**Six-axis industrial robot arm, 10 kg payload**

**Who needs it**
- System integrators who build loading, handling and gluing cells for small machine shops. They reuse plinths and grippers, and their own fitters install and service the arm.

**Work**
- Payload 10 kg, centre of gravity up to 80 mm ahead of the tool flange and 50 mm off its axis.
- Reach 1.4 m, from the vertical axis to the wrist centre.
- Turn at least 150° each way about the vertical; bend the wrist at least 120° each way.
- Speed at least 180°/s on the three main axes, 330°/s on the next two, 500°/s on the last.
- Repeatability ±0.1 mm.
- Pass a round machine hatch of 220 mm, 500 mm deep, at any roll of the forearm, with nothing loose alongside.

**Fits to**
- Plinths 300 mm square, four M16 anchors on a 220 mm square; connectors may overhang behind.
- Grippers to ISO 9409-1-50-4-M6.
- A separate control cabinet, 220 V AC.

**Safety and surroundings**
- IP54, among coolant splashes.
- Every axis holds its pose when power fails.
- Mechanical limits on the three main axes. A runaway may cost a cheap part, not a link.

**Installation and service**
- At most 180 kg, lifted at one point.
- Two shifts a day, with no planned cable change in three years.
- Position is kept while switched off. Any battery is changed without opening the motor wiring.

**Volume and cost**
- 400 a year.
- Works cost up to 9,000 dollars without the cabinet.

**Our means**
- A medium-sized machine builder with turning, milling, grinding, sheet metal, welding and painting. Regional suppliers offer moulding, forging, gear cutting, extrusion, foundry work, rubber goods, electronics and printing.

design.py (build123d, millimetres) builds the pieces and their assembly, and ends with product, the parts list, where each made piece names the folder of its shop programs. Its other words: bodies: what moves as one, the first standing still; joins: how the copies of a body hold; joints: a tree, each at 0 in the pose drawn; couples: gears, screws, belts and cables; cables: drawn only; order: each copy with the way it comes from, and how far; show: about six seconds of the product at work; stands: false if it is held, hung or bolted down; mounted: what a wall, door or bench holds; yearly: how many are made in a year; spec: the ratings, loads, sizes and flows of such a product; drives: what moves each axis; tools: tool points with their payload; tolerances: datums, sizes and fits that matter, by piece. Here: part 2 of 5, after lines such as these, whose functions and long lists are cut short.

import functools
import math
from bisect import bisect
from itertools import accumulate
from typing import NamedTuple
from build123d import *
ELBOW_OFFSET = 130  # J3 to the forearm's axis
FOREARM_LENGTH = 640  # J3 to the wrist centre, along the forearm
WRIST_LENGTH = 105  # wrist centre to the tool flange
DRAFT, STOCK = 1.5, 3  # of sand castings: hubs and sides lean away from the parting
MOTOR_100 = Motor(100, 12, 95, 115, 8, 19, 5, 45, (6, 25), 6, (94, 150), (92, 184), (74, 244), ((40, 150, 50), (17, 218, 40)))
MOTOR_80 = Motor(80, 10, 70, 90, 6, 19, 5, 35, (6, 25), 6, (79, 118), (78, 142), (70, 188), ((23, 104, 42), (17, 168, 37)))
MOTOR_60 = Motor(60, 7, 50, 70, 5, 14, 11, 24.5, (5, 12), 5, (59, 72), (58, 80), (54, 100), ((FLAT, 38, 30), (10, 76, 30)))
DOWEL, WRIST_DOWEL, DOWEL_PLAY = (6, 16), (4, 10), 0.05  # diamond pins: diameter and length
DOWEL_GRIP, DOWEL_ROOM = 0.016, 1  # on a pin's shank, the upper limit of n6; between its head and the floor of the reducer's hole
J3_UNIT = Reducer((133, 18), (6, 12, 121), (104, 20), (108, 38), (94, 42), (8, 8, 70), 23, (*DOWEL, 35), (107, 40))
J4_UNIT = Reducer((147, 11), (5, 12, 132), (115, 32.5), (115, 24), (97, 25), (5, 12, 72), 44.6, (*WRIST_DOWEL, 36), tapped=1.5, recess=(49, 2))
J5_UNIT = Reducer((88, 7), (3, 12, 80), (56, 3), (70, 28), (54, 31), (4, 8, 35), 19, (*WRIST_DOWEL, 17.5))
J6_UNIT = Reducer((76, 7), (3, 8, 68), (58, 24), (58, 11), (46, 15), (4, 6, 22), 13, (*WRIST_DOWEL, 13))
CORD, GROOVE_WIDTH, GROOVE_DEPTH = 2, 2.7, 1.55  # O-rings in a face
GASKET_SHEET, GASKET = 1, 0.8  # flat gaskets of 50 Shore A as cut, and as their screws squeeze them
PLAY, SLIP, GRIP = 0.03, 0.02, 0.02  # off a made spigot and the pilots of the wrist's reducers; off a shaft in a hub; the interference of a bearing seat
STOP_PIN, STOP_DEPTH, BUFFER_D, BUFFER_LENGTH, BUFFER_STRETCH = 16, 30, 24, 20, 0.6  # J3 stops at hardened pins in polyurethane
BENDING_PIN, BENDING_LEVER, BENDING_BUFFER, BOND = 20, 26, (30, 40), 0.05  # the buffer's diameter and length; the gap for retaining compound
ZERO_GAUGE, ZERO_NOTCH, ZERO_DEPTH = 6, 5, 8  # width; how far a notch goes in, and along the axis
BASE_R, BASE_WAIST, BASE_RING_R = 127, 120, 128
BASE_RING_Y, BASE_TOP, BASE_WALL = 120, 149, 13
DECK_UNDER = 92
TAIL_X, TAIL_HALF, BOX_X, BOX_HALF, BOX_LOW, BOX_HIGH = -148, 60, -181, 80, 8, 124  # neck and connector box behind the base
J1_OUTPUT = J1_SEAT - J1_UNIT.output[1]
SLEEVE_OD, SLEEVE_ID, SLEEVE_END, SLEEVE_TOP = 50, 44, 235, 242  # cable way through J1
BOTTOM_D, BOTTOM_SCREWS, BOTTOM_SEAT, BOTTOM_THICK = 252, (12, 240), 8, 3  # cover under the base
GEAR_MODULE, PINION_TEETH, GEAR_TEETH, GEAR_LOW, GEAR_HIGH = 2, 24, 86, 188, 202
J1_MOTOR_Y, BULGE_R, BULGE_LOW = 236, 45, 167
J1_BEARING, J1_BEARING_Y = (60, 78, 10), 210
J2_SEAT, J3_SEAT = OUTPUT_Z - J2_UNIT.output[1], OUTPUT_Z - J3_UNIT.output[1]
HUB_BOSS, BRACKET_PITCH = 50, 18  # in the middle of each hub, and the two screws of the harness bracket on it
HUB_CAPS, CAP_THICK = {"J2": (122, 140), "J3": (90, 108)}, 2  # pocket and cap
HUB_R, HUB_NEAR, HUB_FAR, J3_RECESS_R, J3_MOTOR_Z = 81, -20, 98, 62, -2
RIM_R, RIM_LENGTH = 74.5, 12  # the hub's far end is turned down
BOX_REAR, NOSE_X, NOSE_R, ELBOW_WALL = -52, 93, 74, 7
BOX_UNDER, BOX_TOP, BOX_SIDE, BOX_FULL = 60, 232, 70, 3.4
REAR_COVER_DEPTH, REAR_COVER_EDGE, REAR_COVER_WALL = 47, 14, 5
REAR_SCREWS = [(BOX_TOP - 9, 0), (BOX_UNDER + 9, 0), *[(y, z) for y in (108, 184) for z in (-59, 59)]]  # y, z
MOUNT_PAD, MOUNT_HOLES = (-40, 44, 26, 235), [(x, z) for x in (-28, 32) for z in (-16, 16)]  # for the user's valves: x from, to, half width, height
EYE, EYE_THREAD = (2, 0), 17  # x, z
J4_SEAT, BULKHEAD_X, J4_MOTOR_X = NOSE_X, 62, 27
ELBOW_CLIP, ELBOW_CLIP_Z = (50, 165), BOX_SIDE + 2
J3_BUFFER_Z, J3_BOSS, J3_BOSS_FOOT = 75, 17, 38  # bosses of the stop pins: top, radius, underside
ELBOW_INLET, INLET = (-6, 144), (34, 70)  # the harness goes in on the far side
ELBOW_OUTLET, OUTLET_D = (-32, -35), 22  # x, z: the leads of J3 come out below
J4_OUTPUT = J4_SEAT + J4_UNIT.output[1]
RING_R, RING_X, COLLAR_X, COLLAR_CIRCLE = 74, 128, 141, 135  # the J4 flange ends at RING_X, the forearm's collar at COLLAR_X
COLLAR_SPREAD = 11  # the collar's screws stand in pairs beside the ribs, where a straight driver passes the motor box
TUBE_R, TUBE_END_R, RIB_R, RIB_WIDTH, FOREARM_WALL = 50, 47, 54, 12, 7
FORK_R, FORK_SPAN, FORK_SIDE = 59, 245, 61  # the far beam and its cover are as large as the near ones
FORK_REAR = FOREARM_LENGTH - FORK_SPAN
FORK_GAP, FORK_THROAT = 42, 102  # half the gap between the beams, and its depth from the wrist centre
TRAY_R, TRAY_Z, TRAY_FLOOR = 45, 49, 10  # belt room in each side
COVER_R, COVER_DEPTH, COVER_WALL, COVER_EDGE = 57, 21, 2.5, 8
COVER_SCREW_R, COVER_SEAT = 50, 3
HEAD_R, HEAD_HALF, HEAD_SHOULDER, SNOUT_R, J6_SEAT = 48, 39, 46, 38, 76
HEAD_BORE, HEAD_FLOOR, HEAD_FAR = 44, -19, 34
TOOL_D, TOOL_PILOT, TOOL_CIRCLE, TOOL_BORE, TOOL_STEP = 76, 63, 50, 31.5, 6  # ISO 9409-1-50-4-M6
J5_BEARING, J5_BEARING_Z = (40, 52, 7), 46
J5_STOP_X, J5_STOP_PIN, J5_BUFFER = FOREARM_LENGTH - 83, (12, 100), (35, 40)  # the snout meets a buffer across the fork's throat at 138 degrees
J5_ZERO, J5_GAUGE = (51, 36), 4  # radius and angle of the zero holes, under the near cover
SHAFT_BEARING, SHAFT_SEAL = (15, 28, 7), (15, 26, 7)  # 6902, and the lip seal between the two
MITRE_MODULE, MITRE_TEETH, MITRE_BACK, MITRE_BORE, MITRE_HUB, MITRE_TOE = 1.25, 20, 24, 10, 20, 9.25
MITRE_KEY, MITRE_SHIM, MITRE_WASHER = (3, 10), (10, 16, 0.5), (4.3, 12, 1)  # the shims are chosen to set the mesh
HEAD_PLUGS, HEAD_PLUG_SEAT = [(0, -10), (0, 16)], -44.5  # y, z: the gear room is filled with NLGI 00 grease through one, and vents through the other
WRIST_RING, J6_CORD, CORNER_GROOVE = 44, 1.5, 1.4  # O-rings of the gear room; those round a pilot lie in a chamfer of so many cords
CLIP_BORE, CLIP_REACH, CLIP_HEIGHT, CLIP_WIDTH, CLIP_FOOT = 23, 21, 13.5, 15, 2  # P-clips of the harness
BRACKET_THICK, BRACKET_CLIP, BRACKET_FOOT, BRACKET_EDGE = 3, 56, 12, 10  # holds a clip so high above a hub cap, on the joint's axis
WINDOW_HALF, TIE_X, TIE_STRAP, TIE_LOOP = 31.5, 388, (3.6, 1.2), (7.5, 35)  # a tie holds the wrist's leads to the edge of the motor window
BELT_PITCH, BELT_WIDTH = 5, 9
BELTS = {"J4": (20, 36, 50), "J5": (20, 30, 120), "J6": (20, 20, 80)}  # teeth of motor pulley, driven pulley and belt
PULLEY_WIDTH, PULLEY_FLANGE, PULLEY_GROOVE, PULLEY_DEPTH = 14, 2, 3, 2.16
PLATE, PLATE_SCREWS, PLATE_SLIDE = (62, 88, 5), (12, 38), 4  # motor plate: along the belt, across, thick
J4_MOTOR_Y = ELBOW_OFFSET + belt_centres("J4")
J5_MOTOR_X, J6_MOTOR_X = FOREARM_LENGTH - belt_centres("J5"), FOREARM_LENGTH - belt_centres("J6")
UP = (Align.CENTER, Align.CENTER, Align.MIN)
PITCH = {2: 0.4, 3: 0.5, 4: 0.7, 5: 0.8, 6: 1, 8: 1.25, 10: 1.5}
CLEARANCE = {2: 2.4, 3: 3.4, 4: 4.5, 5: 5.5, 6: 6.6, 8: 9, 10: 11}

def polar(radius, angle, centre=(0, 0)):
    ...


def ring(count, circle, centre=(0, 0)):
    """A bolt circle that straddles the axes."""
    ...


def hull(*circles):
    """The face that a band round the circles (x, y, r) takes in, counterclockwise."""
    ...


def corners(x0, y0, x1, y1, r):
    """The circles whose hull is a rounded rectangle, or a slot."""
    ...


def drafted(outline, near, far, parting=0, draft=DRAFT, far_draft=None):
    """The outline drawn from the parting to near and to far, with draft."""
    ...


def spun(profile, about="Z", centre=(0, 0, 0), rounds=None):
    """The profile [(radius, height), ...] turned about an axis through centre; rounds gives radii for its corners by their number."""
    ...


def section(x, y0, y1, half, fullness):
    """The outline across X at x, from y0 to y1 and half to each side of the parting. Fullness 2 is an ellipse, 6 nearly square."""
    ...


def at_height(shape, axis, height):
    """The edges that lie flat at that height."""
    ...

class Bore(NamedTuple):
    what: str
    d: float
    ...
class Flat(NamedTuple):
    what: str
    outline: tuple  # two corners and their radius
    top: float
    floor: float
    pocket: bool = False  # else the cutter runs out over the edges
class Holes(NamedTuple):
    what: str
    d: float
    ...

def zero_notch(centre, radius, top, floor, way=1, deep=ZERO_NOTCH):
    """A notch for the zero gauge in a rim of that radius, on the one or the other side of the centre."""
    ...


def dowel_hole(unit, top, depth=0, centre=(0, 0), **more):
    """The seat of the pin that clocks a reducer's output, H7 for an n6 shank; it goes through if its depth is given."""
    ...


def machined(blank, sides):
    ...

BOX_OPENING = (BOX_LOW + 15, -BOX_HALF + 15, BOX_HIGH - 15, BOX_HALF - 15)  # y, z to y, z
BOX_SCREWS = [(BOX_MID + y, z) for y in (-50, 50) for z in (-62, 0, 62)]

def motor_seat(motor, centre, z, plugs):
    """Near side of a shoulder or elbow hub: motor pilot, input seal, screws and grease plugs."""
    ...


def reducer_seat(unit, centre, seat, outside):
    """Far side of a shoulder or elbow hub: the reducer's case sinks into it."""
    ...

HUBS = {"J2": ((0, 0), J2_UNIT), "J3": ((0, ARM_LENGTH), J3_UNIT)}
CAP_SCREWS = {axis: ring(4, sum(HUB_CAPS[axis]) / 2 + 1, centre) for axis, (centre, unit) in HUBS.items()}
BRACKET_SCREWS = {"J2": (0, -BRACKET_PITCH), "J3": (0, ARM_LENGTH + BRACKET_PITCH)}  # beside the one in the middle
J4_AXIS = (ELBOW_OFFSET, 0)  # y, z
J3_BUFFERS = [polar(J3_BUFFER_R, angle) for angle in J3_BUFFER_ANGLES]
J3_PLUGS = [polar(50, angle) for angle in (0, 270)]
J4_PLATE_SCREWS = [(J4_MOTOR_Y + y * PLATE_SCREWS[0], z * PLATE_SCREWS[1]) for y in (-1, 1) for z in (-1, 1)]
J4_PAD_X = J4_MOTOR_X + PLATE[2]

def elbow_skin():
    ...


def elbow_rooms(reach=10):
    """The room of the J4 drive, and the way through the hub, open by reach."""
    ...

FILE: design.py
ELBOW_SIDES = {
    "+Z": [
        *reducer_seat(J3_UNIT, (0, 0), J3_SEAT, HUB_R),
        Bore("outside of the rim", 2 * HUB_R + 18, HUB_FAR, HUB_FAR - RIM_LENGTH, island=2 * RIM_R),
        Flat("harness inlet", (*[c + way * size / 2 for way in (-1, 1) for c, size in zip(ELBOW_INLET, INLET[::-1])], INLET[0] / 2), BOX_SIDE + 1, BOX_SIDE - 10, True),
        Flat("clip seat", (ELBOW_CLIP[0] - 16, ELBOW_CLIP[1] - 38, ELBOW_CLIP[0] + 16, ELBOW_CLIP[1] + 16, 14), ELBOW_CLIP_Z + STOCK + 1, ELBOW_CLIP_Z, True),
        zero_notch((0, 0), RIM_R, HUB_FAR, HUB_FAR - ZERO_DEPTH, -1, 11),
        Holes("stop pins", STOP_PIN, J3_BUFFER_Z, STOP_DEPTH, J3_BUFFERS, "ream"),
        Holes("clip screw", 6, ELBOW_CLIP_Z, 19, [ELBOW_CLIP], "tap")],
    "-Z": [
        Flat("motor seat", (-44, -44, 44, 44, 14), J3_MOTOR_Z - STOCK - 1, J3_MOTOR_Z, True),
        Bore("plug seats", 16, J3_MOTOR_Z - STOCK - 1, J3_MOTOR_Z, J3_PLUGS),
        *motor_seat(MOTOR_80, (0, 0), J3_MOTOR_Z, J3_PLUGS)],
    "+X": [
        Bore("reducer seat", 2 * NOSE_R + 8, NOSE_X + 8, J4_SEAT, [J4_AXIS], core=104),
        Bore("reducer pilot", J4_UNIT.pilot[0], J4_SEAT, J4_SEAT - J4_UNIT.pilot[1] - 1.5, [J4_AXIS], core=104, lead=0.5),
        zero_notch(J4_AXIS, NOSE_R, J4_SEAT, J4_SEAT - ZERO_DEPTH),
        Holes("case screws", 5, J4_SEAT, 11, ring(*J4_UNIT.case_screws[1:], J4_AXIS), "tap")],
    "-X": [
        Flat("cover face", (BOX_UNDER - 3, -BOX_SIDE - 6, BOX_TOP + 6, BOX_SIDE + 6, 10), BOX_REAR - 9, BOX_REAR, True),
        *[Flat("motor plate pad", (J4_MOTOR_Y - 38, z - 13, J4_MOTOR_Y + 32, z + 13, 11), J4_PAD_X - STOCK - 1, J4_PAD_X, True) for z in (-34, 34)],
        Holes("cover screws", 5, BOX_REAR, 12, REAR_SCREWS, "tap"),
        Holes("motor plate screws", 5, J4_PAD_X, 13, J4_PLATE_SCREWS, "tap")],
    "+Y": [
        Flat("valve pad", (MOUNT_PAD[0] - 5, -MOUNT_PAD[2] - 5, MOUNT_PAD[1] + 5, MOUNT_PAD[2] + 5, 5), MOUNT_PAD[3] + STOCK + 1, MOUNT_PAD[3]),
        Holes("valve screws", 6, MOUNT_PAD[3], 14, MOUNT_HOLES, "tap", True),
        Holes("lifting eye", 10, MOUNT_PAD[3], EYE_THREAD, [EYE], "tap", True)],
    "-Y": [
        Bore("outlet of the J3 leads", OUTLET_D, BOX_UNDER - 1, BOX_UNDER + 17, [ELBOW_OUTLET])]}


@functools.cache
def make_elbow():
    return machined(elbow_skin() - elbow_rooms(), ELBOW_SIDES)


def rear_cover_body(wall=0, past=0):
    """A cup that draws along X, with a rounded edge, and stock on its rim."""
    back, edge, lean = BOX_REAR - GASKET - REAR_COVER_DEPTH + wall, REAR_COVER_EDGE - wall, math.tan(math.radians(3))
    rows = [(back + edge * (1 - math.cos(math.radians(a))), edge * (1 - math.sin(math.radians(a)))) for a in (15, 30, 45, 60, 75, 90)]
    insets = [(x, wall + inset + (BOX_REAR - x) * lean) for x, inset in [*rows, (BOX_REAR - GASKET + STOCK + past, 0)]]
    outlines = [section(x, BOX_UNDER + inset, BOX_TOP - inset, BOX_SIDE - inset, BOX_FULL) for x, inset in insets]
    return Solid.make_loft(outlines[:-1]) + Solid.make_loft(outlines[-2:], ruled=True)


@functools.cache
def rear_cover_room(reach=2):
    with BuildPart() as room:
        add(rear_cover_body(REAR_COVER_WALL, reach))
        with BuildSketch(Plane.YZ.offset(BOX_REAR - REAR_COVER_DEPTH)):  # pillars of the screws
            for y, z in REAR_SCREWS:
                with Locations(Pos(y, z) * Rot(Z=90 if z else 0) * Pos(math.copysign(3, z or y - ELBOW_OFFSET), 0)):
                    SlotOverall(25, 19)
        extrude(amount=REAR_COVER_DEPTH + 10, taper=2, mode=Mode.SUBTRACT)
    return room.part


REAR_SCREW_SEAT = BOX_REAR - GASKET - 10
REAR_COVER_SIDES = {
    "+X": [Flat("rim", (BOX_UNDER - 6, -BOX_SIDE - 6, BOX_TOP + 6, BOX_SIDE + 6, 5), BOX_REAR + STOCK, BOX_REAR - GASKET)],
    "-X": [Bore("screw seats", 10, BOX_REAR - REAR_COVER_DEPTH - 2, REAR_SCREW_SEAT, REAR_SCREWS),
           Holes("screws", CLEARANCE[5], REAR_SCREW_SEAT, 11, REAR_SCREWS, through=True)]}


@functools.cache
def make_rear_cover():
    return machined(rear_cover_body() - rear_cover_room(), REAR_COVER_SIDES)


# ================================================================ forearm: cast aluminium. X is measured from J3, along the J4 axis
WRIST = (FOREARM_LENGTH, 0)
COLLAR_PILOT, COLLAR_DOWEL = 90, 45  # the dowel's angle
COLLAR_SCREWS = [polar(COLLAR_CIRCLE / 2, rib + side * COLLAR_SPREAD) for rib in range(0, 360, 90) for side in (-1, 1)]
COVER_SCREWS = [*[(x, y * COVER_SCREW_R) for x in (FORK_REAR + 50, FOREARM_LENGTH - 75) for y in (-1, 1)],
                *[polar(COVER_SCREW_R, angle, WRIST) for angle in (-45, 45)], *[polar(COVER_SCREW_R, angle, (FORK_REAR, 0)) for angle in (135, 225)]]
HOLDER_PILOT, HOLDER_CIRCLE, HOLDER_D = 64, 76, 86
HOLDER_FLOAT = 0.2  # the holder centres itself on its bearing before its screws are tightened, so that the two bearings of J5 don't fight


def oval(radius):
    return hull((FORK_REAR, 0, radius), (*WRIST, radius))


def plate_screws(x):
    return [(x + a * PLATE_SCREWS[0], b * PLATE_SCREWS[1]) for a in (-1, 1) for b in (-1, 1)]


@functools.cache
def forearm_skin():
    rear = RING_X - STOCK
    with BuildPart() as skin:
        add(drafted(oval(FORK_R), -FORK_SIDE - STOCK, FORK_SIDE + STOCK))  # motor box and fork
        add(spun([(0, rear - 3), (RING_R, rear), (RING_R, COLLAR_X + 1.5), (TUBE_R, COLLAR_X + STOCK), (TUBE_END_R, FORK_REAR - 100), (TUBE_END_R + 7, FORK_REAR - 25),
                  (TUBE_END_R + 7, FORK_REAR), (0, FORK_REAR)], "X", rounds={3: 3, 4: 300}))  # collar and tube
        for turn in (0, 90):  # four ribs
            with BuildSketch(Plane.YZ.offset(COLLAR_X).rotated((turn, 0, 0))):
                with BuildLine():
                    Polyline(*[(a * y, b * z) for a, b, order in ((1, 1, 1), (-1, 1, -1), (-1, -1, 1), (1, -1, -1))
                               for y, z in ((RIB_R, RIB_WIDTH / 2 - 2), (TUBE_END_R - 4, RIB_WIDTH / 2 + 2))[::order]], close=True)
                make_face()
            extrude(amount=FORK_REAR - COLLAR_X - 20)
        for side in (-1, 1):  # belt rooms
            add(drafted(oval(TRAY_R - STOCK), -FORK_SIDE + TRAY_Z - 2 if side > 0 else 0, FORK_SIDE - TRAY_Z + 2 if side < 0 else 0,
                        draft=3).moved(Pos(Z=side * (FORK_SIDE + STOCK + 2))), mode=Mode.SUBTRACT)
    return skin.part


@functools.cache
def forearm_rooms(reach=10):
    """The gap of the fork, and the inside of tube and motor box, open by reach."""
    throat, rear = FOREARM_LENGTH - FORK_THROAT, RING_X - STOCK - reach
    with BuildPart() as room:
        with BuildSketch() as box:
            add(hull((FORK_REAR, 0, FORK_R - FOREARM_WALL - 1), *corners(FORK_REAR, -FORK_R + FOREARM_WALL + 1,
                                                                         throat - FOREARM_WALL, FORK_R - FOREARM_WALL - 1, 22)[1:3]))
        extrude(amount=TRAY_Z - TRAY_FLOOR, both=True)
        fillet(room.edges().filter_by(Plane.XY), 5)
        add(spun([(0, rear), (COLLAR_PILOT / 2 - STOCK, rear), (COLLAR_PILOT / 2 - STOCK, COLLAR_X),
                  (TUBE_R - FOREARM_WALL, COLLAR_X + 14), (TUBE_END_R - FOREARM_WALL, FORK_REAR - 100),
                  (TRAY_Z - 12, FORK_REAR - 20), (0, FORK_REAR - 20)], "X"))
        with BuildSketch():  # window for both motors
            with Locations(((J5_MOTOR_X + J6_MOTOR_X) / 2, 0)):
                RectangleRounded(J6_MOTOR_X - J5_MOTOR_X + 60, 57, 8)
        extrude(amount=FORK_SIDE + STOCK + reach, both=True)
    with BuildPart() as gap:
        with BuildSketch(Plane.XZ):
            with Locations((throat + 100, 0)):
                RectangleRounded(200, 2 * FORK_GAP, 14)
        extrude(amount=FORK_R + 2 * reach, both=True)
        with Locations(WRIST):
            Cylinder(HOLDER_PILOT / 2 - 4, 2 * (FORK_SIDE + STOCK + reach))
    return room.part, gap.part


def fork_side(sign, motor_x):
    """One side of the fork: cover face, belt room, motor window and their screws."""
    top, face, floor = (sign * z for z in (FORK_SIDE + STOCK + 1, FORK_SIDE, TRAY_Z))
    return [
        Flat("cover face", (FORK_REAR - FORK_R - 4, -FORK_R - 4, FOREARM_LENGTH + FORK_R + 4, FORK_R + 4, FORK_R + 4), top, face),
        Flat("belt room", (FORK_REAR - TRAY_R, -TRAY_R, FOREARM_LENGTH + TRAY_R, TRAY_R, TRAY_R), face, floor, True),
        Flat("motor window", (J5_MOTOR_X - 34, -WINDOW_HALF, J6_MOTOR_X + 34, WINDOW_HALF, 7), floor, sign * (TRAY_Z - 12), True),
        Holes("cover screws", 4, face, 10, COVER_SCREWS, "tap"),
        Holes("motor plate screws", 5, floor, 12, plate_screws(motor_x), "tap", True)]


FOREARM_SIDES = {
    "-Z": [*fork_side(-1, J5_MOTOR_X),
           Bore("J5 reducer", J5_UNIT.body[0], -TRAY_Z, -FORK_GAP + 1, [WRIST], core=52, lead=0.5),
           Holes("J5 case screws", 3, -TRAY_Z, 8, ring(*J5_UNIT.case_screws[1:], WRIST), "tap", True),
           Holes("J5 stop pin", J5_STOP_PIN[0] - 2 * GRIP, -TRAY_Z, 2 * TRAY_Z, [(J5_STOP_X, 0)], "ream", True),
           Holes("zero hole", J5_GAUGE, -FORK_SIDE, FORK_SIDE - FORK_GAP, [polar(*J5_ZERO, WRIST)], "ream", True)],
    "+Z": [*fork_side(1, J6_MOTOR_X),
           Bore("bearing holder", HOLDER_PILOT, TRAY_Z, FORK_GAP - 1, [WRIST], core=52, lead=0.5),
           Holes("holder screws", 4, TRAY_Z, 8, ring(6, HOLDER_CIRCLE, WRIST), "tap", True),
           Holes("hole of the cable tie", 5, TRAY_Z, TRAY_FLOOR + 1, [(TIE_X, WINDOW_HALF + TIE_LOOP[0] + TIE_STRAP[1] / 2)], through=True)],
    "-X": [Bore("collar face", 2 * RING_R + 2, RING_X - STOCK - 3, RING_X, core=80),
           Bore("collar pilot", COLLAR_PILOT, RING_X, RING_X + 6, core=80, lead=0.5),
           zero_notch((0, 0), RING_R, RING_X, RING_X + ZERO_DEPTH),
           Holes("collar screws", CLEARANCE[6], RING_X, COLLAR_X - RING_X + STOCK, COLLAR_SCREWS, through=True),
           Holes("dowel", WRIST_DOWEL[0], RING_X, WRIST_DOWEL[1] / 2 + 0.3, [polar(COLLAR_CIRCLE / 2, COLLAR_DOWEL)], "ream")]}
COLLAR_SEAT = Bore("seat of the collar screws", 2 * RING_R + 2, COLLAR_X + 4, COLLAR_X, island=2 * RIB_R + 2)


@functools.cache
def make_forearm():
    return machined(forearm_skin() - forearm_rooms(), {**FOREARM_SIDES, "+X": [COLLAR_SEAT]})


@functools.cache
def make_wrist_cover():
    """Moulded belt cover, the same on both sides. Its rim is z = 0; X as on the forearm, from the middle of the oval."""
    half, top = FORK_SPAN / 2, COVER_DEPTH - COVER_WALL
    screws = [(x - FORK_REAR - half, y) for x, y in COVER_SCREWS]
    with BuildPart() as cover:
        add(drafted(hull((-half, 0, COVER_R), (half, 0, COVER_R)), 0, COVER_DEPTH, draft=2))
        fillet(at_height(cover.part, "Z", COVER_DEPTH), COVER_EDGE)
        with BuildPart(mode=Mode.SUBTRACT) as room:
            add(drafted(hull((-half, 0, COVER_R - COVER_WALL), (half, 0, COVER_R - COVER_WALL)), 0, top, draft=2))
            fillet(at_height(room.part, "Z", top), COVER_EDGE - COVER_WALL)
            with Locations(*screws):  # screw bosses
                Cone(5.6, 6.2, COVER_DEPTH, align=UP, mode=Mode.SUBTRACT)
        with Locations(*screws):
            add(spun([(0, 0), (2.25, 0), (2.3, COVER_SEAT), (3.75, COVER_SEAT), (4.1, COVER_DEPTH), (0, COVER_DEPTH)]), mode=Mode.SUBTRACT)
    return cover.part


# ================================================================ wrist head: milled aluminium. Its origin is the wrist centre, X points to the flange
CARTRIDGE_D, CARTRIDGE_CIRCLE = 62, 56  # a key passes the wrist bearing to these screws
HEAD_OUTLINE = ((0, 0, HEAD_R), (J6_SEAT + 1, 2 - HEAD_HALF, 2), (J6_SEAT + 1, HEAD_HALF - 2, 2))
J5_OUTPUT_Z = -TRAY_Z - J5_UNIT.flange[1] + J5_UNIT.output[1]
HEAD_SIDES = {
    "-Z": [Bore("room for the J5 reducer", J5_UNIT.body[0] + 3, -HEAD_HALF, J5_OUTPUT_Z - 2),
           Bore("J5 output seat", J5_UNIT.output[0], J5_OUTPUT_Z - 2, J5_OUTPUT_Z, lead=0.3),
           Bore("O-ring groove", WRIST_RING + CORD + GROOVE_WIDTH, J5_OUTPUT_Z, J5_OUTPUT_Z + GROOVE_DEPTH, island=WRIST_RING + CORD - GROOVE_WIDTH),
           Holes("J5 output screws", CLEARANCE[4], J5_OUTPUT_Z, 7, ring(*J5_UNIT.output_screws[1:]), through=True),
           dowel_hole(J5_UNIT, J5_OUTPUT_Z, 7),
           Holes("zero hole", J5_GAUGE, -HEAD_HALF, ZERO_DEPTH, [polar(*J5_ZERO)], "ream")],
    "+Z": [Bore("cartridge seat", CARTRIDGE_D + 2, HEAD_HALF, HEAD_FAR),
           Bore("gear room", HEAD_BORE, HEAD_FAR, HEAD_FLOOR, lead=CORNER_GROOVE * CORD),
           Holes("cartridge screws", 3, HEAD_FAR, 8, ring(6, CARTRIDGE_CIRCLE), "tap")],
    "+X": [Flat("J6 seat", (-HEAD_R, -HEAD_R, HEAD_R, HEAD_R, 5), J6_SEAT + 4, J6_SEAT),
           Bore("snout", 124, J6_SEAT, HEAD_SHOULDER, island=2 * SNOUT_R),
           Bore("J6 reducer pilot", J6_UNIT.pilot[0], J6_SEAT, J6_SEAT - J6_UNIT.pilot[1] - 1, lead=CORNER_GROOVE * J6_CORD),
           Bore("way of the J6 gear", 30, J6_SEAT - J6_UNIT.pilot[1] - 1, 14),
           zero_notch((0, 0), SNOUT_R, J6_SEAT, J6_SEAT - ZERO_DEPTH),
           Holes("J6 case screws", 3, J6_SEAT, 8, ring(*J6_UNIT.case_screws[1:]), "tap")],
    "-X": [Bore("plug seats", 17, -HEAD_R - 0.5, HEAD_PLUG_SEAT, HEAD_PLUGS),
           Holes("grease plugs", 10, HEAD_PLUG_SEAT, 10, HEAD_PLUGS, "tap", fine=1),
           Holes("grease ways", 6, HEAD_PLUG_SEAT, -HEAD_PLUG_SEAT - HEAD_BORE / 2 + 1, HEAD_PLUGS, through=True)]}


@functools.cache
def make_wrist_head():
    with BuildPart() as head:
        extrude(hull(*HEAD_OUTLINE), amount=HEAD_HALF, both=True)
    return machined(head.part, HEAD_SIDES)


# Turned pieces are given as a half section (radius, height) about Z.
def chamfered(profile, size=0.5, sharp=()):
    """The half section with its outer corners broken, but for those numbered in sharp."""
    way = math.copysign(1, sum(a[0] * b[1] - b[0] * a[1] for a, b in zip(profile, profile[1:] + profile[:1])))
    points = []
    for k, corner in enumerate(profile):
        here, before, after = (Vector(*p) for p in (corner, profile[k - 1], profile[(k + 1) % len(profile)]))
        outer = (here - before).cross(after - here).Z * way > 0 and corner[0] > 0 and k not in sharp
        if outer and min((here - before).length, (after - here).length) > 2 * size:
            points += [tuple(round(v, 3) for v in here + (p - here).normalized() * size)[:2] for p in (before, after)]
        else:
            points.append(corner)
    return points


def gear_outline(teeth):
    """Involute teeth of 20 degrees, one of them on +X."""
    pitch, angle = GEAR_MODULE * teeth / 2, math.radians(20)
    base, tip, root = pitch * math.cos(angle), pitch + GEAR_MODULE, pitch - 1.25 * GEAR_MODULE

    def half(radius):
        slope = math.acos(min(base / radius, 1))
        return math.degrees((math.pi * GEAR_MODULE / 2 - BACKLASH) / (2 * pitch) + math.tan(angle) - angle - math.tan(slope) + slope)

    low, edges = max(base, root), []
    for k in range(teeth):
        middle = 360 * k / teeth
        for side in (-1, 1):
            edges.append(Edge.make_three_point_arc(*(polar(r, middle + side * half(r)) for r in (low, 0.55 * low + 0.45 * tip, tip))))
            if low > root:
                edges.append(Edge.make_line(polar(root, middle + side * half(low)), polar(low, middle + side * half(low))))
        edges.append(Edge.make_three_point_arc(*(polar(tip, middle + f * half(tip)) for f in (-1, 0, 1))))
        edges.append(Edge.make_three_point_arc(*(polar(root, middle + a) for a in (half(low), 180 / teeth, 360 / teeth - half(low)))))
    return Face(Wire.combine(edges)[0])


def cut_teeth(teeth, low, high):
    """The gaps between the teeth, as a solid."""
    return Solid.extrude((Face(Wire.make_circle(GEAR_MODULE * (teeth / 2 + 2))) - gear_outline(teeth)).faces()[0].moved(Pos(Z=low)), (0, 0, high - low))


def hub_keyway(motor):
    """Width of a hub's keyway to DIN 6885, and its floor's distance from the axis."""
    return motor.key[0], motor.shaft / 2 + (2.8 if motor.key[0] == 6 else 2.3)


def broached(motor):
    width, floor = hub_keyway(motor)
    return Solid.make_box(floor, width, 200, Plane((0, -width / 2, -100)))


BACKLASH = 0.08
GEAR_TIP, GEAR_BORE, GEAR_PILOT, GEAR_SCREWS = GEAR_MODULE * (GEAR_TEETH / 2 + 1), 52, 96, (5, 6, 82)
GEAR_WIDTH, GEAR_HUB, GEAR_SEAT = GEAR_HIGH - GEAR_LOW, J1_BEARING_Y - GEAR_LOW, J1_BEARING[0] + GRIP
CENTRE_GEAR = chamfered([(GEAR_BORE / 2, 2), (GEAR_PILOT / 2, 2), (GEAR_PILOT / 2, 0), (GEAR_TIP, 0), (GEAR_TIP, GEAR_WIDTH), (33, GEAR_WIDTH), (33, GEAR_HUB),
                         (GEAR_SEAT / 2, GEAR_HUB), (GEAR_SEAT / 2, GEAR_HUB + J1_BEARING[2]), (GEAR_BORE / 2, GEAR_HUB + J1_BEARING[2])])
CENTRE_GEAR_SIDES = {"-Z": [Holes("screws", CLEARANCE[5], 2, GEAR_WIDTH - 2, ring(*GEAR_SCREWS[1:]), through=True)]}


@functools.cache
def make_centre_gear():
    with BuildPart() as gear:
        add(machined(spun(CENTRE_GEAR), CENTRE_GEAR_SIDES))
        add(cut_teeth(GEAR_TEETH, -1, GEAR_WIDTH + 1), mode=Mode.SUBTRACT)
    return gear.part


PINION_TIP, PINION_TOOTH, PINION_END = GEAR_MODULE * (PINION_TEETH / 2 + 1), J1_MOTOR_Y - GEAR_HIGH - 2, J1_MOTOR_Y - GEAR_LOW + 1  # heights from the motor's flange
PINION = chamfered([(MOTOR_100.shaft / 2, MOTOR_100.shoulder), (17, MOTOR_100.shoulder), (17, PINION_TOOTH), (PINION_TIP, PINION_TOOTH),
                    (PINION_TIP, PINION_END), (MOTOR_100.shaft / 2, PINION_END)])


@functools.cache
def make_pinion():
    with BuildPart() as pinion:
        add(spun(PINION))
        add(cut_teeth(PINION_TEETH, PINION_TOOTH - 1, PINION_END + 1), mode=Mode.SUBTRACT)
        add(broached(MOTOR_100), mode=Mode.SUBTRACT)
    return pinion.part


def sleeve_profile(outside, inside, seat, length, press, cone=0):
    """A cable sleeve that is pressed in up to its collar; z = 0 is under the collar, where its mouth is flared. cone."""
    tight, free = (outside + press) / 2, outside / 2 - 0.05
    end = [(free, length - 1.2 * cone), ((outside - cone) / 2, length)] if cone else [(free, length)]
    return chamfered([(inside / 2 + 2.5, -4), (outside / 2 + 2.5, -4), (outside / 2 + 2.5, 0), (tight, 0), (tight, seat),
                      (free, seat + 1), *end, (inside / 2, length), (inside / 2, 0)], 0.5, (0, 4, *((6, 7, 9) if cone else (8,))))


J4_SLEEVE_OD, J4_SLEEVE_ID, J4_SLEEVE_END, J4_WEB = 34, 29, 34, 127
J1_SLEEVE = sleeve_profile(SLEEVE_OD, SLEEVE_ID, J1_OUTPUT - DECK_UNDER - 2, SLEEVE_END - DECK_UNDER, 0.08, 3.6)  # lead-in of the seal to DIN 3760
J4_SLEEVE = sleeve_profile(J4_SLEEVE_OD, J4_SLEEVE_ID, J4_WEB - J4_OUTPUT - 3, J4_WEB - J4_SLEEVE_END, 0.07)
BENDING_STOP = chamfered([(0, -STOP_DEPTH), ((BENDING_PIN - BOND) / 2, -STOP_DEPTH), ((BENDING_PIN - BOND) / 2, BENDING_BUFFER[1]), (0, BENDING_BUFFER[1])], 1)


@functools.cache
def make_bending_pin():
    with BuildPart() as pin:
        add(spun(BENDING_STOP))
    return pin.part


@functools.cache
def make_j1_sleeve():
    with BuildPart() as sleeve:
        add(spun(J1_SLEEVE))
    return sleeve.part


@functools.cache
def make_j4_sleeve():
    with BuildPart() as sleeve:
        add(spun(J4_SLEEVE))
    return sleeve.part


# Heights of the J4 flange are X of the forearm.
J4_SPIGOT, J4_RELIEF = (J4_UNIT.recess[0] - PLAY) / 2, J4_UNIT.bore / 2 + 0.4  # radii: in the output's recess, and clear of the input shaft
J4_SPIGOT_END, J4_BODY_ROOM, J4_HEAD_ROOM = J4_OUTPUT - 1.5, J4_UNIT.body[0] / 2 + 1, RING_R - 3  # its skirt covers the reducer and the heads of the case screws
J4_SKIRT = J4_SEAT + J4_UNIT.flange[1] + 1
J4_SKIRT_ROOT, COLLAR_SPIGOT = J4_SKIRT + J4_UNIT.case_screws[0], (COLLAR_PILOT - PLAY) / 2
J4_FLANGE = chamfered([(J4_SLEEVE_OD / 2, J4_OUTPUT + 2), (J4_RELIEF, J4_OUTPUT + 2), (J4_RELIEF, J4_SPIGOT_END), (J4_BODY_ROOM, J4_SPIGOT_END),
                       (J4_BODY_ROOM, J4_SKIRT_ROOT), (J4_HEAD_ROOM, J4_SKIRT_ROOT), (J4_HEAD_ROOM, J4_SKIRT), (RING_R, J4_SKIRT),
                       (RING_R, RING_X), (COLLAR_SPIGOT, RING_X), (COLLAR_SPIGOT, RING_X + 5),
                       (41.5, RING_X + 5), (41.5, J4_WEB), (J4_SLEEVE_OD / 2, J4_WEB)])
J4_FLANGE_SIDES = {"-Z": [Bore("reducer seat", 2 * J4_BODY_ROOM, J4_SPIGOT_END, J4_OUTPUT, island=2 * J4_SPIGOT)],
                   "+Z": [Holes("reducer screws", CLEARANCE[5], J4_WEB, J4_WEB - J4_OUTPUT, ring(*J4_UNIT.output_screws[1:]), through=True),
                          Holes("collar screws", 6, RING_X, RING_X - J4_SKIRT_ROOT, COLLAR_SCREWS, "tap", True),
                          dowel_hole(J4_UNIT, J4_WEB, J4_WEB - J4_OUTPUT),
                          Holes("collar's dowel", WRIST_DOWEL[0], RING_X, WRIST_DOWEL[1] / 2, [polar(COLLAR_CIRCLE / 2, COLLAR_DOWEL)], "ream")]}


@functools.cache
def make_j4_flange():
    return machined(spun(J4_FLANGE), J4_FLANGE_SIDES)


# Heights of the tool flange are X of the wrist head.
J6_OUTPUT = J6_SEAT + J6_UNIT.output[1]
TOOL_WEB = J6_OUTPUT + 4
TOOL_FLANGE = chamfered([(0, J6_OUTPUT), (J6_UNIT.output[0] / 2, J6_OUTPUT), (J6_UNIT.output[0] / 2, J6_OUTPUT - 2),
                         (TOOL_D / 2, J6_OUTPUT - 2), (TOOL_D / 2, WRIST_LENGTH - TOOL_STEP),
                         (TOOL_PILOT / 2, WRIST_LENGTH - TOOL_STEP), (TOOL_PILOT / 2, WRIST_LENGTH),
                         (TOOL_BORE / 2, WRIST_LENGTH), (TOOL_BORE / 2, TOOL_WEB), (0, TOOL_WEB)])
TOOL_FLANGE_SIDES = {"+Z": [zero_notch((0, 0), TOOL_D / 2, WRIST_LENGTH - TOOL_STEP, WRIST_LENGTH - TOOL_STEP - 5),
                            Holes("reducer screws", CLEARANCE[4], TOOL_WEB, 4, ring(*J6_UNIT.output_screws[1:]), through=True),
                            dowel_hole(J6_UNIT, TOOL_WEB, 4),
                            Holes("tool screws, ISO 9409-1-50-4-M6", 6, WRIST_LENGTH, 9, ring(4, TOOL_CIRCLE), "tap"),
                            Holes("tool pin", 6, WRIST_LENGTH, 8, [(TOOL_CIRCLE / 2, 0)], "ream")]}

@functools.cache
def make_tool_flange():
    return machined(spun(TOOL_FLANGE), TOOL_FLANGE_SIDES)


# Heights of cartridge, holder and cross shaft are Z of the wrist.
CARTRIDGE_FLANGE, CARTRIDGE_END, HOLDER_TOP = HEAD_FAR + 5, 56, TRAY_Z + 6
MITRE_SEAT, MITRE_END = MITRE_BACK + MITRE_SHIM[2], MITRE_TOE + 0.5  # shoulder and end of a gear's shaft
SHAFT_BEARINGS = (MITRE_SEAT, CARTRIDGE_END - SHAFT_BEARING[2])  # the inner rings turn and are pressed on; the outer ones slide in
SHAFT_JOURNAL, SHAFT_END_PLAY, SHAFT_SEAL_Z = SHAFT_BEARING[0] + GRIP / 2, 0.1, SHAFT_BEARINGS[1] - 1
CARTRIDGE_BORE, CARTRIDGE_SEAT = SHAFT_BEARING[1], J5_BEARING[0] + GRIP
CARTRIDGE = chamfered([(CARTRIDGE_BORE / 2, MITRE_BACK), ((HEAD_BORE - PLAY) / 2, MITRE_BACK), ((HEAD_BORE - PLAY) / 2, HEAD_FAR),
                       (CARTRIDGE_D / 2, HEAD_FAR), (CARTRIDGE_D / 2, CARTRIDGE_FLANGE),
                       (22, CARTRIDGE_FLANGE), (22, J5_BEARING_Z), (CARTRIDGE_SEAT / 2, J5_BEARING_Z),
                       (CARTRIDGE_SEAT / 2, CARTRIDGE_END), (CARTRIDGE_BORE / 2, CARTRIDGE_END),
                       (CARTRIDGE_BORE / 2, SHAFT_BEARINGS[1] - SHAFT_END_PLAY), (SHAFT_SEAL[1] / 2, SHAFT_BEARINGS[1] - SHAFT_END_PLAY),
                       (SHAFT_SEAL[1] / 2, SHAFT_SEAL_Z - SHAFT_SEAL[2]), (12, SHAFT_SEAL_Z - SHAFT_SEAL[2]), (12, MITRE_SEAT + SHAFT_BEARING[2]),
                       (CARTRIDGE_BORE / 2, MITRE_SEAT + SHAFT_BEARING[2])], 0.4, (6, 13, 14))
CARTRIDGE_SIDES = {"+Z": [Holes("screws", CLEARANCE[3], CARTRIDGE_FLANGE, 5, ring(6, CARTRIDGE_CIRCLE), through=True)]}
HOLDER = chamfered([(J5_BEARING[1] / 2, 43.5), ((HOLDER_PILOT - HOLDER_FLOAT) / 2, 43.5), ((HOLDER_PILOT - HOLDER_FLOAT) / 2, TRAY_Z),
                    (HOLDER_D / 2, TRAY_Z), (HOLDER_D / 2, HOLDER_TOP), (24.5, HOLDER_TOP),
                    (24.5, J5_BEARING_Z + J5_BEARING[2] + 0.3), (J5_BEARING[1] / 2, J5_BEARING_Z + J5_BEARING[2] + 0.3)], sharp=(5, 6))
HOLDER_SIDES = {"+Z": [Holes("screws", CLEARANCE[4], HOLDER_TOP, 6, ring(6, HOLDER_CIRCLE), through=True)]}
CROSS_SHAFT = chamfered([(0, MITRE_END), ((MITRE_BORE - SLIP) / 2, MITRE_END), ((MITRE_BORE - SLIP) / 2, MITRE_SEAT),
                         (SHAFT_JOURNAL / 2, MITRE_SEAT), (SHAFT_JOURNAL / 2, CARTRIDGE_END),
                         (9.25, CARTRIDGE_END), (9.25, TRAY_Z + MOTOR_60.shoulder), ((MOTOR_60.shaft - SLIP) / 2, TRAY_Z + MOTOR_60.shoulder),
                         ((MOTOR_60.shaft - SLIP) / 2, TRAY_Z + MOTOR_60.nose), (0, TRAY_Z + MOTOR_60.nose)], 0.4, (5, 6))
CROSS_SHAFT_END = Holes("pulley screw", 5, TRAY_Z + MOTOR_60.nose, 11, [(0, 0)], "tap")
MITRE_THREAD = Holes("gear's screw", 4, MITRE_END, 8, [(0, 0)], "tap")
MITRE_KEY_PLACE = Plane((MITRE_BORE / 2 - 1.8, 0, MITRE_BACK - 1.5 - MITRE_KEY[1] / 2), (0, 0, 1), (1, 0, 0)).location  # DIN 6885


def key_place(motor):
    """Where the key lies in a motor's shaft, to DIN 6885."""
    width, length = motor.key
    return Plane((motor.shaft / 2 - (3.5 if width == 6 else 3), 0, motor.nose - 0.75 - length / 2), (0, 0, 1), (1, 0, 0)).location


def key_seat(motor, flange=0):
    return make_key(motor.key, 0).moved(Pos(Z=flange) * key_place(motor))


@functools.cache
def make_cartridge():
    return machined(spun(CARTRIDGE), CARTRIDGE_SIDES)


@functools.cache
def make_bearing_holder():
    return machined(spun(HOLDER), HOLDER_SIDES)


@functools.cache
def make_cross_shaft():
    with BuildPart() as shaft:
        add(machined(spun(CROSS_SHAFT), {"+Z": [CROSS_SHAFT_END], "-Z": [MITRE_THREAD]}))
        add(key_seat(MOTOR_60, TRAY_Z), mode=Mode.SUBTRACT)
        add(make_key(MITRE_KEY, 0).moved(MITRE_KEY_PLACE), mode=Mode.SUBTRACT)
    return shaft.part


def pulley_radius(teeth):
    return round(teeth * BELT_PITCH / (2 * math.pi) - 0.572, 2)


def groove_path(teeth):
    """Centres of a round of the groove's width that goes in along one flank and out along the other."""
    radius = pulley_radius(teeth)
    return [(radius + 2.5, -0.9), (radius - PULLEY_DEPTH + PULLEY_GROOVE / 2, 0), (radius + 2.5, 0.9)]


def pulley_profile(teeth, bore, pilot=0):
    """z = 0 is the face that seats; the flange lies on that side. With a pilot it reaches over the shaft's end."""
    radius, back = pulley_radius(teeth), -3 * bool(pilot)
    seat = [(bore / 2, 0), (pilot / 2, 0), (pilot / 2, back)] if pilot else [(bore / 2, 0)]
    return chamfered([*seat, (radius + 2.5, back), (radius + 2.5, PULLEY_FLANGE), (radius, PULLEY_FLANGE), (radius, PULLEY_WIDTH), (bore / 2, PULLEY_WIDTH)], 0.3)


J4_INPUT_END, J4_INPUT_SCREWS, J4_BORE = 54, (4, 6, 45), 36
PULLEYS = {"small": (BELTS["J6"][0], MOTOR_60.shaft), "J5": (BELTS["J5"][1], MOTOR_60.shaft), "J4": (BELTS["J4"][1], J4_BORE, J4_INPUT_END)}
J4_PULLEY_SIDES = {"+Z": [Holes("screws", CLEARANCE[J4_INPUT_SCREWS[0]], PULLEY_WIDTH, PULLEY_WIDTH, ring(*J4_INPUT_SCREWS[1:]), through=True)]}


def pulley(kind):
    """Toothed for an HTD 5M belt, with one groove on +X."""
    teeth = PULLEYS[kind][0]
    with BuildPart() as wheel:
        add(spun(pulley_profile(*PULLEYS[kind])))
        with BuildSketch(Plane.XY.offset(PULLEY_FLANGE)):
            with PolarLocations(0, teeth):
                add(hull(*[(x, y, PULLEY_GROOVE / 2) for x, y in groove_path(teeth)[::-1]]))
        extrude(amount=PULLEY_WIDTH, mode=Mode.SUBTRACT)
        if kind != "J4":
            add(broached(MOTOR_60), mode=Mode.SUBTRACT)
    return wheel.part


@functools.cache
def make_small_pulley():
    return pulley("small")


@functools.cache
def make_j5_pulley():
    return pulley("J5")


@functools.cache
def make_j4_pulley():
    return machined(pulley("J4"), J4_PULLEY_SIDES)


# ================================================================ plates and gaskets, cut flat
def plate(outline, thickness, holes=(), openings=()):
    """holes: (diameter, places); openings: faces."""
    with BuildPart() as flat:
        with BuildSketch():
            add(outline)
            for d, places in holes:
                with Locations(*places):
                    Circle(d / 2, mode=Mode.SUBTRACT)
            for opening in openings:
                add(opening, mode=Mode.SUBTRACT)
        extrude(amount=thickness)
    return flat.part


def disc(d):
    return Face(Wire.make_circle(d / 2))


WASHER_D, WASHER_THICK = 36, 2


@functools.cache
def make_pulley_washer():
    return plate(disc(WASHER_D), WASHER_THICK, [(CLEARANCE[5], [(0, 0)])])


MOTOR_PLATE_TAPS = ring(4, MOTOR_60.circle)


@functools.cache
def make_motor_plate():
    """Its slots let the motor slide along X to tighten the belt."""
    (a, _), (x, y), slide = MOTOR_PLATE_TAPS[0], PLATE_SCREWS, PLATE_SLIDE / 2
    lobe, ear = PLATE[0] / 2 - a, PLATE[1] / 2 - y
    outline = hull((a, a, lobe), (x + slide, y, ear), (-x - slide, y, ear), (-a, a, lobe), (-a, -a, lobe), (-x - slide, -y, ear), (x + slide, -y, ear), (a, -a, lobe))
    slots = [hull((u - slide, v, CLEARANCE[5] / 2), (u + slide, v, CLEARANCE[5] / 2)) for u, v in plate_screws(0)]
    return plate(outline, PLATE[2], [(MOTOR_60.pilot + 0.3, [(0, 0)]), (MOTOR_60.screw, MOTOR_PLATE_TAPS)], slots)


PINION_WASHER = (25, 4)


@functools.cache
def make_pinion_washer():
    return plate(disc(PINION_WASHER[0]), PINION_WASHER[1], [(CLEARANCE[6], [(0, 0)])])


@functools.cache
def make_bottom_cover():
    return plate(disc(BOTTOM_D), BOTTOM_THICK, [(CLEARANCE[5], ring(*BOTTOM_SCREWS))])


@functools.cache
def make_bottom_gasket():
    return plate(disc(BOTTOM_D), GASKET_SHEET, [(CLEARANCE[5], ring(*BOTTOM_SCREWS))], [disc(2 * (BASE_R - BASE_WALL - STOCK))])


def hub_cap(axis):
    (x, y), unit = HUBS[axis]
    return plate(disc(HUB_CAPS[axis][1] + 2), CAP_THICK, [(CLEARANCE[screw], [(u - x, v - y) for u, v in places])
                                                          for screw, places in ((4, CAP_SCREWS[axis]), (6, [(x, y), BRACKET_SCREWS[axis]]))])


@functools.cache
def make_shoulder_cap():
    return hub_cap("J2")


@functools.cache
def make_elbow_cap():
    return hub_cap("J3")


# The harness bracket stands on z = 0 with the joint's axis at its origin, and the harness leaves it toward +y.
BRACKET_Y, CLINCH_HOLE = (-CLIP_REACH - BRACKET_EDGE, BRACKET_EDGE), 8.75
BRACKET_HOLES = [(0, 0), (0, -BRACKET_PITCH)]


@functools.cache
def make_harness_bracket():
    t, (y0, y1), top = BRACKET_THICK, BRACKET_Y, BRACKET_CLIP + BRACKET_EDGE
    with BuildPart() as bracket:
        with BuildSketch(Plane.XZ.offset(-y1)) as side:
            Polygon((-BRACKET_FOOT, 0), (CLIP_HEIGHT + t, 0), (CLIP_HEIGHT + t, top), (CLIP_HEIGHT, top), (CLIP_HEIGHT, t), (-BRACKET_FOOT, t), align=None)
            for corner, radius in (((CLIP_HEIGHT + t, 0), 2 * t), ((CLIP_HEIGHT, t), t)):
                fillet(side.vertices().sort_by_distance(corner)[0], radius)
        extrude(amount=y1 - y0)
        fillet(bracket.edges().filter_by(Axis.Z).group_by(Axis.X)[0] + bracket.edges().filter_by(Axis.X).group_by(Axis.Z)[-1], BRACKET_EDGE / 2)
        with Locations(*BRACKET_HOLES):
            Cylinder(CLEARANCE[6] / 2, t, align=UP, mode=Mode.SUBTRACT)
        with Locations(Plane.YZ.location * Pos(-CLIP_REACH, BRACKET_CLIP, CLIP_HEIGHT)):
            Cylinder(CLINCH_HOLE / 2, t, align=UP, mode=Mode.SUBTRACT)
    return bracket.part


class Socket(NamedTuple):
    """Wall socket to MIL-DTL-5015."""
    at: tuple
    flange: tuple  # side, thickness
    screws: tuple  # thread, side of their square
    body: float
    nose: float
    clamp: float


# The connector plate's x and y are Y and Z of the base; its outside is z = 0.
PANEL_THICK, PANEL_OUTLINE = 10, (BOX_LOW + 1, -BOX_HALF + 1, BOX_HIGH - 1, BOX_HALF - 1, 4)
POWER = Socket((57, -28), (69.9, 4), (4, 55.6), 61, 63.5, 34)  # size 40
SIGNAL = Socket((46.5, 37.5), (50.8, 3.2), (3, 39.7), 41.3, 44.45, 20)  # size 28
SOCKETS, SOCKET_TAIL = (POWER, SIGNAL), 45
SOCKET_SCREWS = {socket: ring(4, math.sqrt(2) * socket.screws[1], socket.at) for socket in SOCKETS}
BOARD, BOARD_AT, BOARD_HOLES, STANDOFF = (58, 30, 1.6), (93.5, 28), 50, 8
BOARD_CORNER, BOARD_HOLE, BOARD_PLUGS, STANDOFF_STUD = 2, 3.2, 17, 5
POLE_PITCH = 2  # JST PH: the battery's plug has two poles, the encoders' has three with the middle one empty
# The battery sits outside, under a cover of its own, so that it is changed without opening the room of the motor leads.
BATTERY, BATTERY_AT, BATTERY_HOLES, BATTERY_WAY = (50, 19, 17), (92, 43.5), 58, (92, 61)
HATCH, HATCH_ROOM, HATCH_HOLES = (18, 35.5, 19), (10.5, 33, 17), [(a * 14, b * 26) for a in (-1, 1) for b in (-1, 1)]  # half width, half length, height
BOARD_SCREWS = [(BOARD_AT[0], BOARD_AT[1] + a * BOARD_HOLES / 2) for a in (-1, 1)]
BATTERY_SCREWS = [(BATTERY_AT[0], BATTERY_AT[1] + a * BATTERY_HOLES / 2) for a in (-1, 1)]
HATCH_SCREWS = [(BATTERY_AT[0] + x, BATTERY_AT[1] + y) for x, y in HATCH_HOLES]
EARTH = (30, 8)
PANEL_SIDES = {  # the threads are blind, so that no water passes
    "-Z": [Holes("power socket screws", POWER.screws[0], 0, 5.8, SOCKET_SCREWS[POWER], "tap", point=118),
           Holes("signal socket, battery and its cover", 3, 0, 6, SOCKET_SCREWS[SIGNAL] + BATTERY_SCREWS + HATCH_SCREWS, "tap", point=118),
           Holes("screws and the battery's wires", CLEARANCE[5], 0, PANEL_THICK, [*BOX_SCREWS, BATTERY_WAY], through=True)],
    "+Z": [Holes("standoffs", 3, PANEL_THICK, 6, BOARD_SCREWS, "tap", point=118),
           Holes("earth screw", 4, PANEL_THICK, 5.5, [EARTH], "tap", point=118)]}
HATCH_OUTLINE, HATCH_OPENING = ((-x, -y, x, y, 4.5) for x, y, z in (HATCH, HATCH_ROOM))
HATCH_SIDES = {"-Z": [Flat("room for the battery", HATCH_OPENING, 0, HATCH_ROOM[2], True), Holes("screws", CLEARANCE[3], 0, HATCH[2], HATCH_HOLES, through=True)]}


@functools.cache
def make_battery_cover():
    return machined(plate(hull(*corners(*HATCH_OUTLINE)), HATCH[2]), HATCH_SIDES)


@functools.cache
def make_battery_gasket():
    return plate(hull(*corners(*HATCH_OUTLINE)), GASKET_SHEET, [(CLEARANCE[3], HATCH_HOLES)], [hull(*corners(*HATCH_OPENING))])


def connector_blank():
    return plate(hull(*corners(*PANEL_OUTLINE)), PANEL_THICK, [(socket.body + 0.7, [socket.at]) for socket in SOCKETS])


@functools.cache
def make_connector_plate():
    return machined(connector_blank(), PANEL_SIDES)


@functools.cache
def make_connector_gasket():
    return plate(hull(*corners(*PANEL_OUTLINE)), GASKET_SHEET, [(CLEARANCE[5], BOX_SCREWS)], [hull(*corners(*BOX_OPENING, 8))])


@functools.cache
def make_wrist_gasket():
    half = FORK_SPAN / 2
    return plate(hull((-half, 0, COVER_R), (half, 0, COVER_R)), GASKET_SHEET, [(4.2, [(x - FORK_REAR - half, y) for x, y in COVER_SCREWS])],
                 [hull((-half, 0, TRAY_R - 1), (half, 0, TRAY_R - 1))])


@functools.cache
def make_elbow_gasket():
    """x and y are Y and Z of the elbow."""
    outer, inner = (Face(section(0, BOX_UNDER + inset, BOX_TOP - inset, BOX_SIDE - inset, BOX_FULL).moved(Plane.YZ.location.inverse())) for inset in (0.5, 17))
    return plate(outer, GASKET_SHEET, [(CLEARANCE[5], REAR_SCREWS)], [inner])


@functools.cache
def make_battery_board():
    """Feeds the six absolute encoders from the battery while the cabinet is off."""
    return plate(hull(*corners(-BOARD[0] / 2, -BOARD[1] / 2, BOARD[0] / 2, BOARD[1] / 2, BOARD_CORNER)), BOARD[2],
                 [(BOARD_HOLE, [(-BOARD_HOLES / 2, 0), (BOARD_HOLES / 2, 0)])])


# ================================================================ bought units and standard parts
def thread(d, start, end, male=False, pitch=0):
    return {"male": male, "d": d, "pitch": pitch or PITCH[d], "from": list(start), "to": list(end)}


def hexagon_socket(flats, top, depth):
    with BuildPart() as socket:
        with BuildSketch(Plane.XY.offset(top)):
            RegularPolygon(flats / 2, 6, major_radius=False)
        extrude(amount=-depth)
    return socket.part


@functools.cache
def make_screw(standard, d, length):
    """ISO4762 cap screw, ISO7380 button head screw or ISO4026 set screw."""
    shank = [(0, -length), (d / 2 - min(0.12 * d, 0.6), -length), (d / 2, min(0.12 * d, 0.6) - length), (d / 2, 0)]
    if standard == "ISO4762":
        r = {2: 3.8, 3: 5.5, 4: 7, 5: 8.5, 6: 10, 8: 13, 10: 16}[d] / 2
        head, key = [(r, 0), (r, 0.9 * d), (r - 0.1 * d, d), (0, d)], {2: 1.5, 3: 2.5, 4: 3, 5: 4, 6: 5, 8: 6, 10: 8}[d]
    elif standard == "ISO7380":
        r = 0.95 * d
        head, key = [(r, 0), (r, 0.08 * d), (0.9 * r, 0.22 * d), (0.42 * r, 0.55 * d), (0, 0.55 * d)], {3: 2, 4: 2.5, 5: 3}[d]
    else:
        head, key = [(0, 0)], d / 2
    with BuildPart() as screw:
        add(spun(shank + head))
        add(hexagon_socket(key, head[-1][1], 0.55 * d if standard != "ISO7380" else 0.4 * d), mode=Mode.SUBTRACT)
    return screw.part


@functools.cache
def make_ring(bore, outside, height, edge=0):
    """Pins, bushes and bearing rings."""
    profile = [(bore / 2, 0), (outside / 2, 0), (outside / 2, height), (bore / 2, height)]
    with BuildPart() as part:
        add(spun(chamfered(profile, edge) if edge else profile))
    return part.part


@functools.cache
def make_diamond_pin(d, length):
    """Its lower half is pressed in; the upper half is relieved along x, so that it only clocks."""
    with BuildPart() as pin:
        add(make_ring(0, d + DOWEL_GRIP, length, 0.5))
        with BuildSketch(Plane.XY.offset(length / 2)):
            Circle(d)
            with BuildSketch(mode=Mode.SUBTRACT):
                Circle((d - DOWEL_PLAY) / 2)
                Polygon((0.4 * d, 0), (0, 0.7 * d), (-0.4 * d, 0), (0, -0.7 * d), mode=Mode.INTERSECT)
        extrude(amount=length, mode=Mode.SUBTRACT)
    return pin.part


@functools.cache
def make_clinch_nut():
    """M6; its shank lies below z = 0."""
    with BuildPart() as nut:
        add(spun([(3, -0.9), (CLINCH_HOLE / 2, -0.9), (CLINCH_HOLE / 2, 0), (5.5, 0), (5.5, 4), (3, 4)]))
    return nut.part


@functools.cache
def make_bearing_ring(bearing, inner):
    """Of a deep groove ball bearing. The outer ring has the seals, which lie below its faces, and the balls, which run in the inner ring's groove."""
    bore, outside, width = bearing
    section = (outside - bore) / 2
    lip, r, ball = outside / 2 - 0.32 * section, bore / 2 + 0.32 * section, 0.27 * section
    with BuildPart() as part:
        if inner:
            add(make_ring(bore, 2 * r, width, 0.3))
        else:
            add(spun([(r + 0.05, 0.5), (lip, 0.5), (lip, 0), (outside / 2 - 0.3, 0), (outside / 2, 0.3), (outside / 2, width - 0.3),
                      (outside / 2 - 0.3, width), (lip, width), (lip, width - 0.5), (r + 0.05, width - 0.5)]))
        with Locations((0, 0, width / 2)):
            Torus((bore + outside) / 4, ball + 0.05 * inner, mode=Mode.SUBTRACT if inner else Mode.ADD)
    return part.part


@functools.cache
def make_o_ring(bore, cord=CORD):
    with BuildPart() as part:
        Torus((bore + cord) / 2, cord / 2)
    return part.part


@functools.cache
def make_shaft_seal(shaft, outside, width):
    """DIN 3760 A; the air side is z = 0."""
    r, h = shaft / 2, (outside - shaft) / 2
    rim = [(0.93, 0), (1, 0.1), (1, 0.9), (0.93, 1), (0.76, 1), (0.72, 0.95), (0.72, 0.28)]
    lip = [(0.3, 0.28), (0.25, 0.42), (0.4, 0.6), (0.36, 0.88), (0.23, 0.95), (0, 0.72), (0.205, 0.28), (0.22, 0)]
    with BuildPart() as seal:
        add(spun([(r + a * h, b * width) for a, b in rim] + [(r + a * width, b * width) for a, b in lip]))
    return seal.part


@functools.cache
def make_key(size, edge=0.3):
    """DIN 6885 A; it lies along x on z = 0."""
    width, length = size
    with BuildPart() as key:
        with BuildSketch():
            SlotOverall(length, width)
        extrude(amount=width)
        if edge:
            chamfer(key.edges().filter_by(Plane.XY), edge)
    return key.part


SCREW_PLUGS = {10: (1, 8, 14, 5), 16: (1.5, 12, 21, 8)}  # DIN 908: pitch, length, collar, key


@functools.cache
def make_screw_plug(d):
    pitch, length, collar, key = SCREW_PLUGS[d]
    with BuildPart() as plug:
        add(spun([(0, -length), (d / 2 - 0.7, -length), (d / 2, 0.7 - length), (d / 2, 0), (collar / 2, 0), (collar / 2, 2.5), (collar / 2 - 0.5, 3), (0, 3)]))
        add(hexagon_socket(key, 3, key), mode=Mode.SUBTRACT)
    return plug.part


@functools.cache
def make_buffer(pin, outside, length):
    """Polyurethane, stretched over its stop pin."""
    return make_ring(pin - BUFFER_STRETCH, outside, length, 1)


@functools.cache
def make_cable_tie():
    """Drawn tight round the wall and the leads under it. The strap's width lies along x, and its head on z = 0."""
    (width, thick), (across, deep) = TIE_STRAP, TIE_LOOP
    with BuildPart() as tie:
        with BuildSketch(Plane.YZ):
            with Locations((across / 2, -deep / 2)):
                RectangleRounded(across + 2 * thick, deep + 2 * thick, thick)
                Rectangle(across, deep, mode=Mode.SUBTRACT)
        extrude(amount=width / 2, both=True)
        with Locations((0, across / 2, 0)):
            Box(6.2, 6.4, 4.6, align=UP)
    return tie.part


@functools.cache
def make_p_clip():
    """The bundle runs along y; the screw is at the origin."""
    with BuildPart() as clip:
        with BuildSketch(Plane.XZ):
            with Locations((-CLIP_REACH, CLIP_HEIGHT)):
                Circle(CLIP_HEIGHT)
            with Locations((7.5, 0)):
                Rectangle(CLIP_REACH + 7.5, CLIP_FOOT, align=(Align.MAX, Align.MIN))
            with Locations((-CLIP_REACH, CLIP_HEIGHT)):
                Circle(CLIP_BORE / 2, mode=Mode.SUBTRACT)
        extrude(amount=CLIP_WIDTH / 2, both=True)
        Cylinder(3.2, 2 * CLIP_FOOT, mode=Mode.SUBTRACT)
    return clip.part


@functools.cache
def make_grommet(width, length, panel):
    """For a round or oval hole; the panel's outer face is z = 0."""
    with BuildPart() as grommet:
        for grow, low, high, mode in ((4, 0, 2.5, Mode.ADD), (0, -panel, 0, Mode.ADD), (2, -panel - 2, -panel, Mode.ADD), (-2.5, -panel - 2, 2.5, Mode.SUBTRACT)):
            with BuildSketch(Plane.XY.offset(low)):
                SlotOverall(length + 2 * grow, width + 2 * grow, rotation=90) if length > width else Circle(width / 2 + grow)
            extrude(amount=high - low, mode=mode)
    return grommet.part


# The harness has a power (0) and an encoder (1) lead for each axis, all made to be twisted. Those of J3 to J6 run as a bundle, seven round one
LEAD_D = {(f"J{axis}", socket): 5 if socket else power for axis, power in enumerate((10, 10, 9, 7, 7, 7), 1) for socket in (0, 1)}
BUNDLE = {("J4", 0): (-1.2, 0), **{lead: polar((CLIP_BORE - LEAD_D[lead]) / 2 - 0.1, angle) for lead, angle in {
    ("J3", 0): 0, ("J3", 1): 62, ("J5", 0): 110, ("J5", 1): 158, ("J4", 1): -158, ("J6", 0): -110, ("J6", 1): -62}.items()}}
SPREAD = {lead: (1.15 * u, 1.15 * v) for lead, (u, v) in BUNDLE.items()}  # where each has its own hole
IN_SLEEVE = {("J1", 0): (-14, -6), ("J1", 1): (-5, -14), ("J2", 0): (14, -6), ("J2", 1): (5, -14), **{lead: (u, 7.5 - v) for lead, (u, v) in SPREAD.items()}}  # x, z
INLET_SLOPE, WINDOW_SLOPE, MEMBRANE_Z, J3_LEADS = 0.85, 0.62, -4, {("J3", 0): -3.5, ("J3", 1): 5.5}


def pierced(blank, plane, places):
    with BuildPart() as entry:
        add(blank)
        with BuildSketch(plane):
            for lead, place in places.items():
                with Locations(place):
                    Circle(LEAD_D[lead] / 2)
        extrude(amount=25, both=True, mode=Mode.SUBTRACT)
    return entry.part
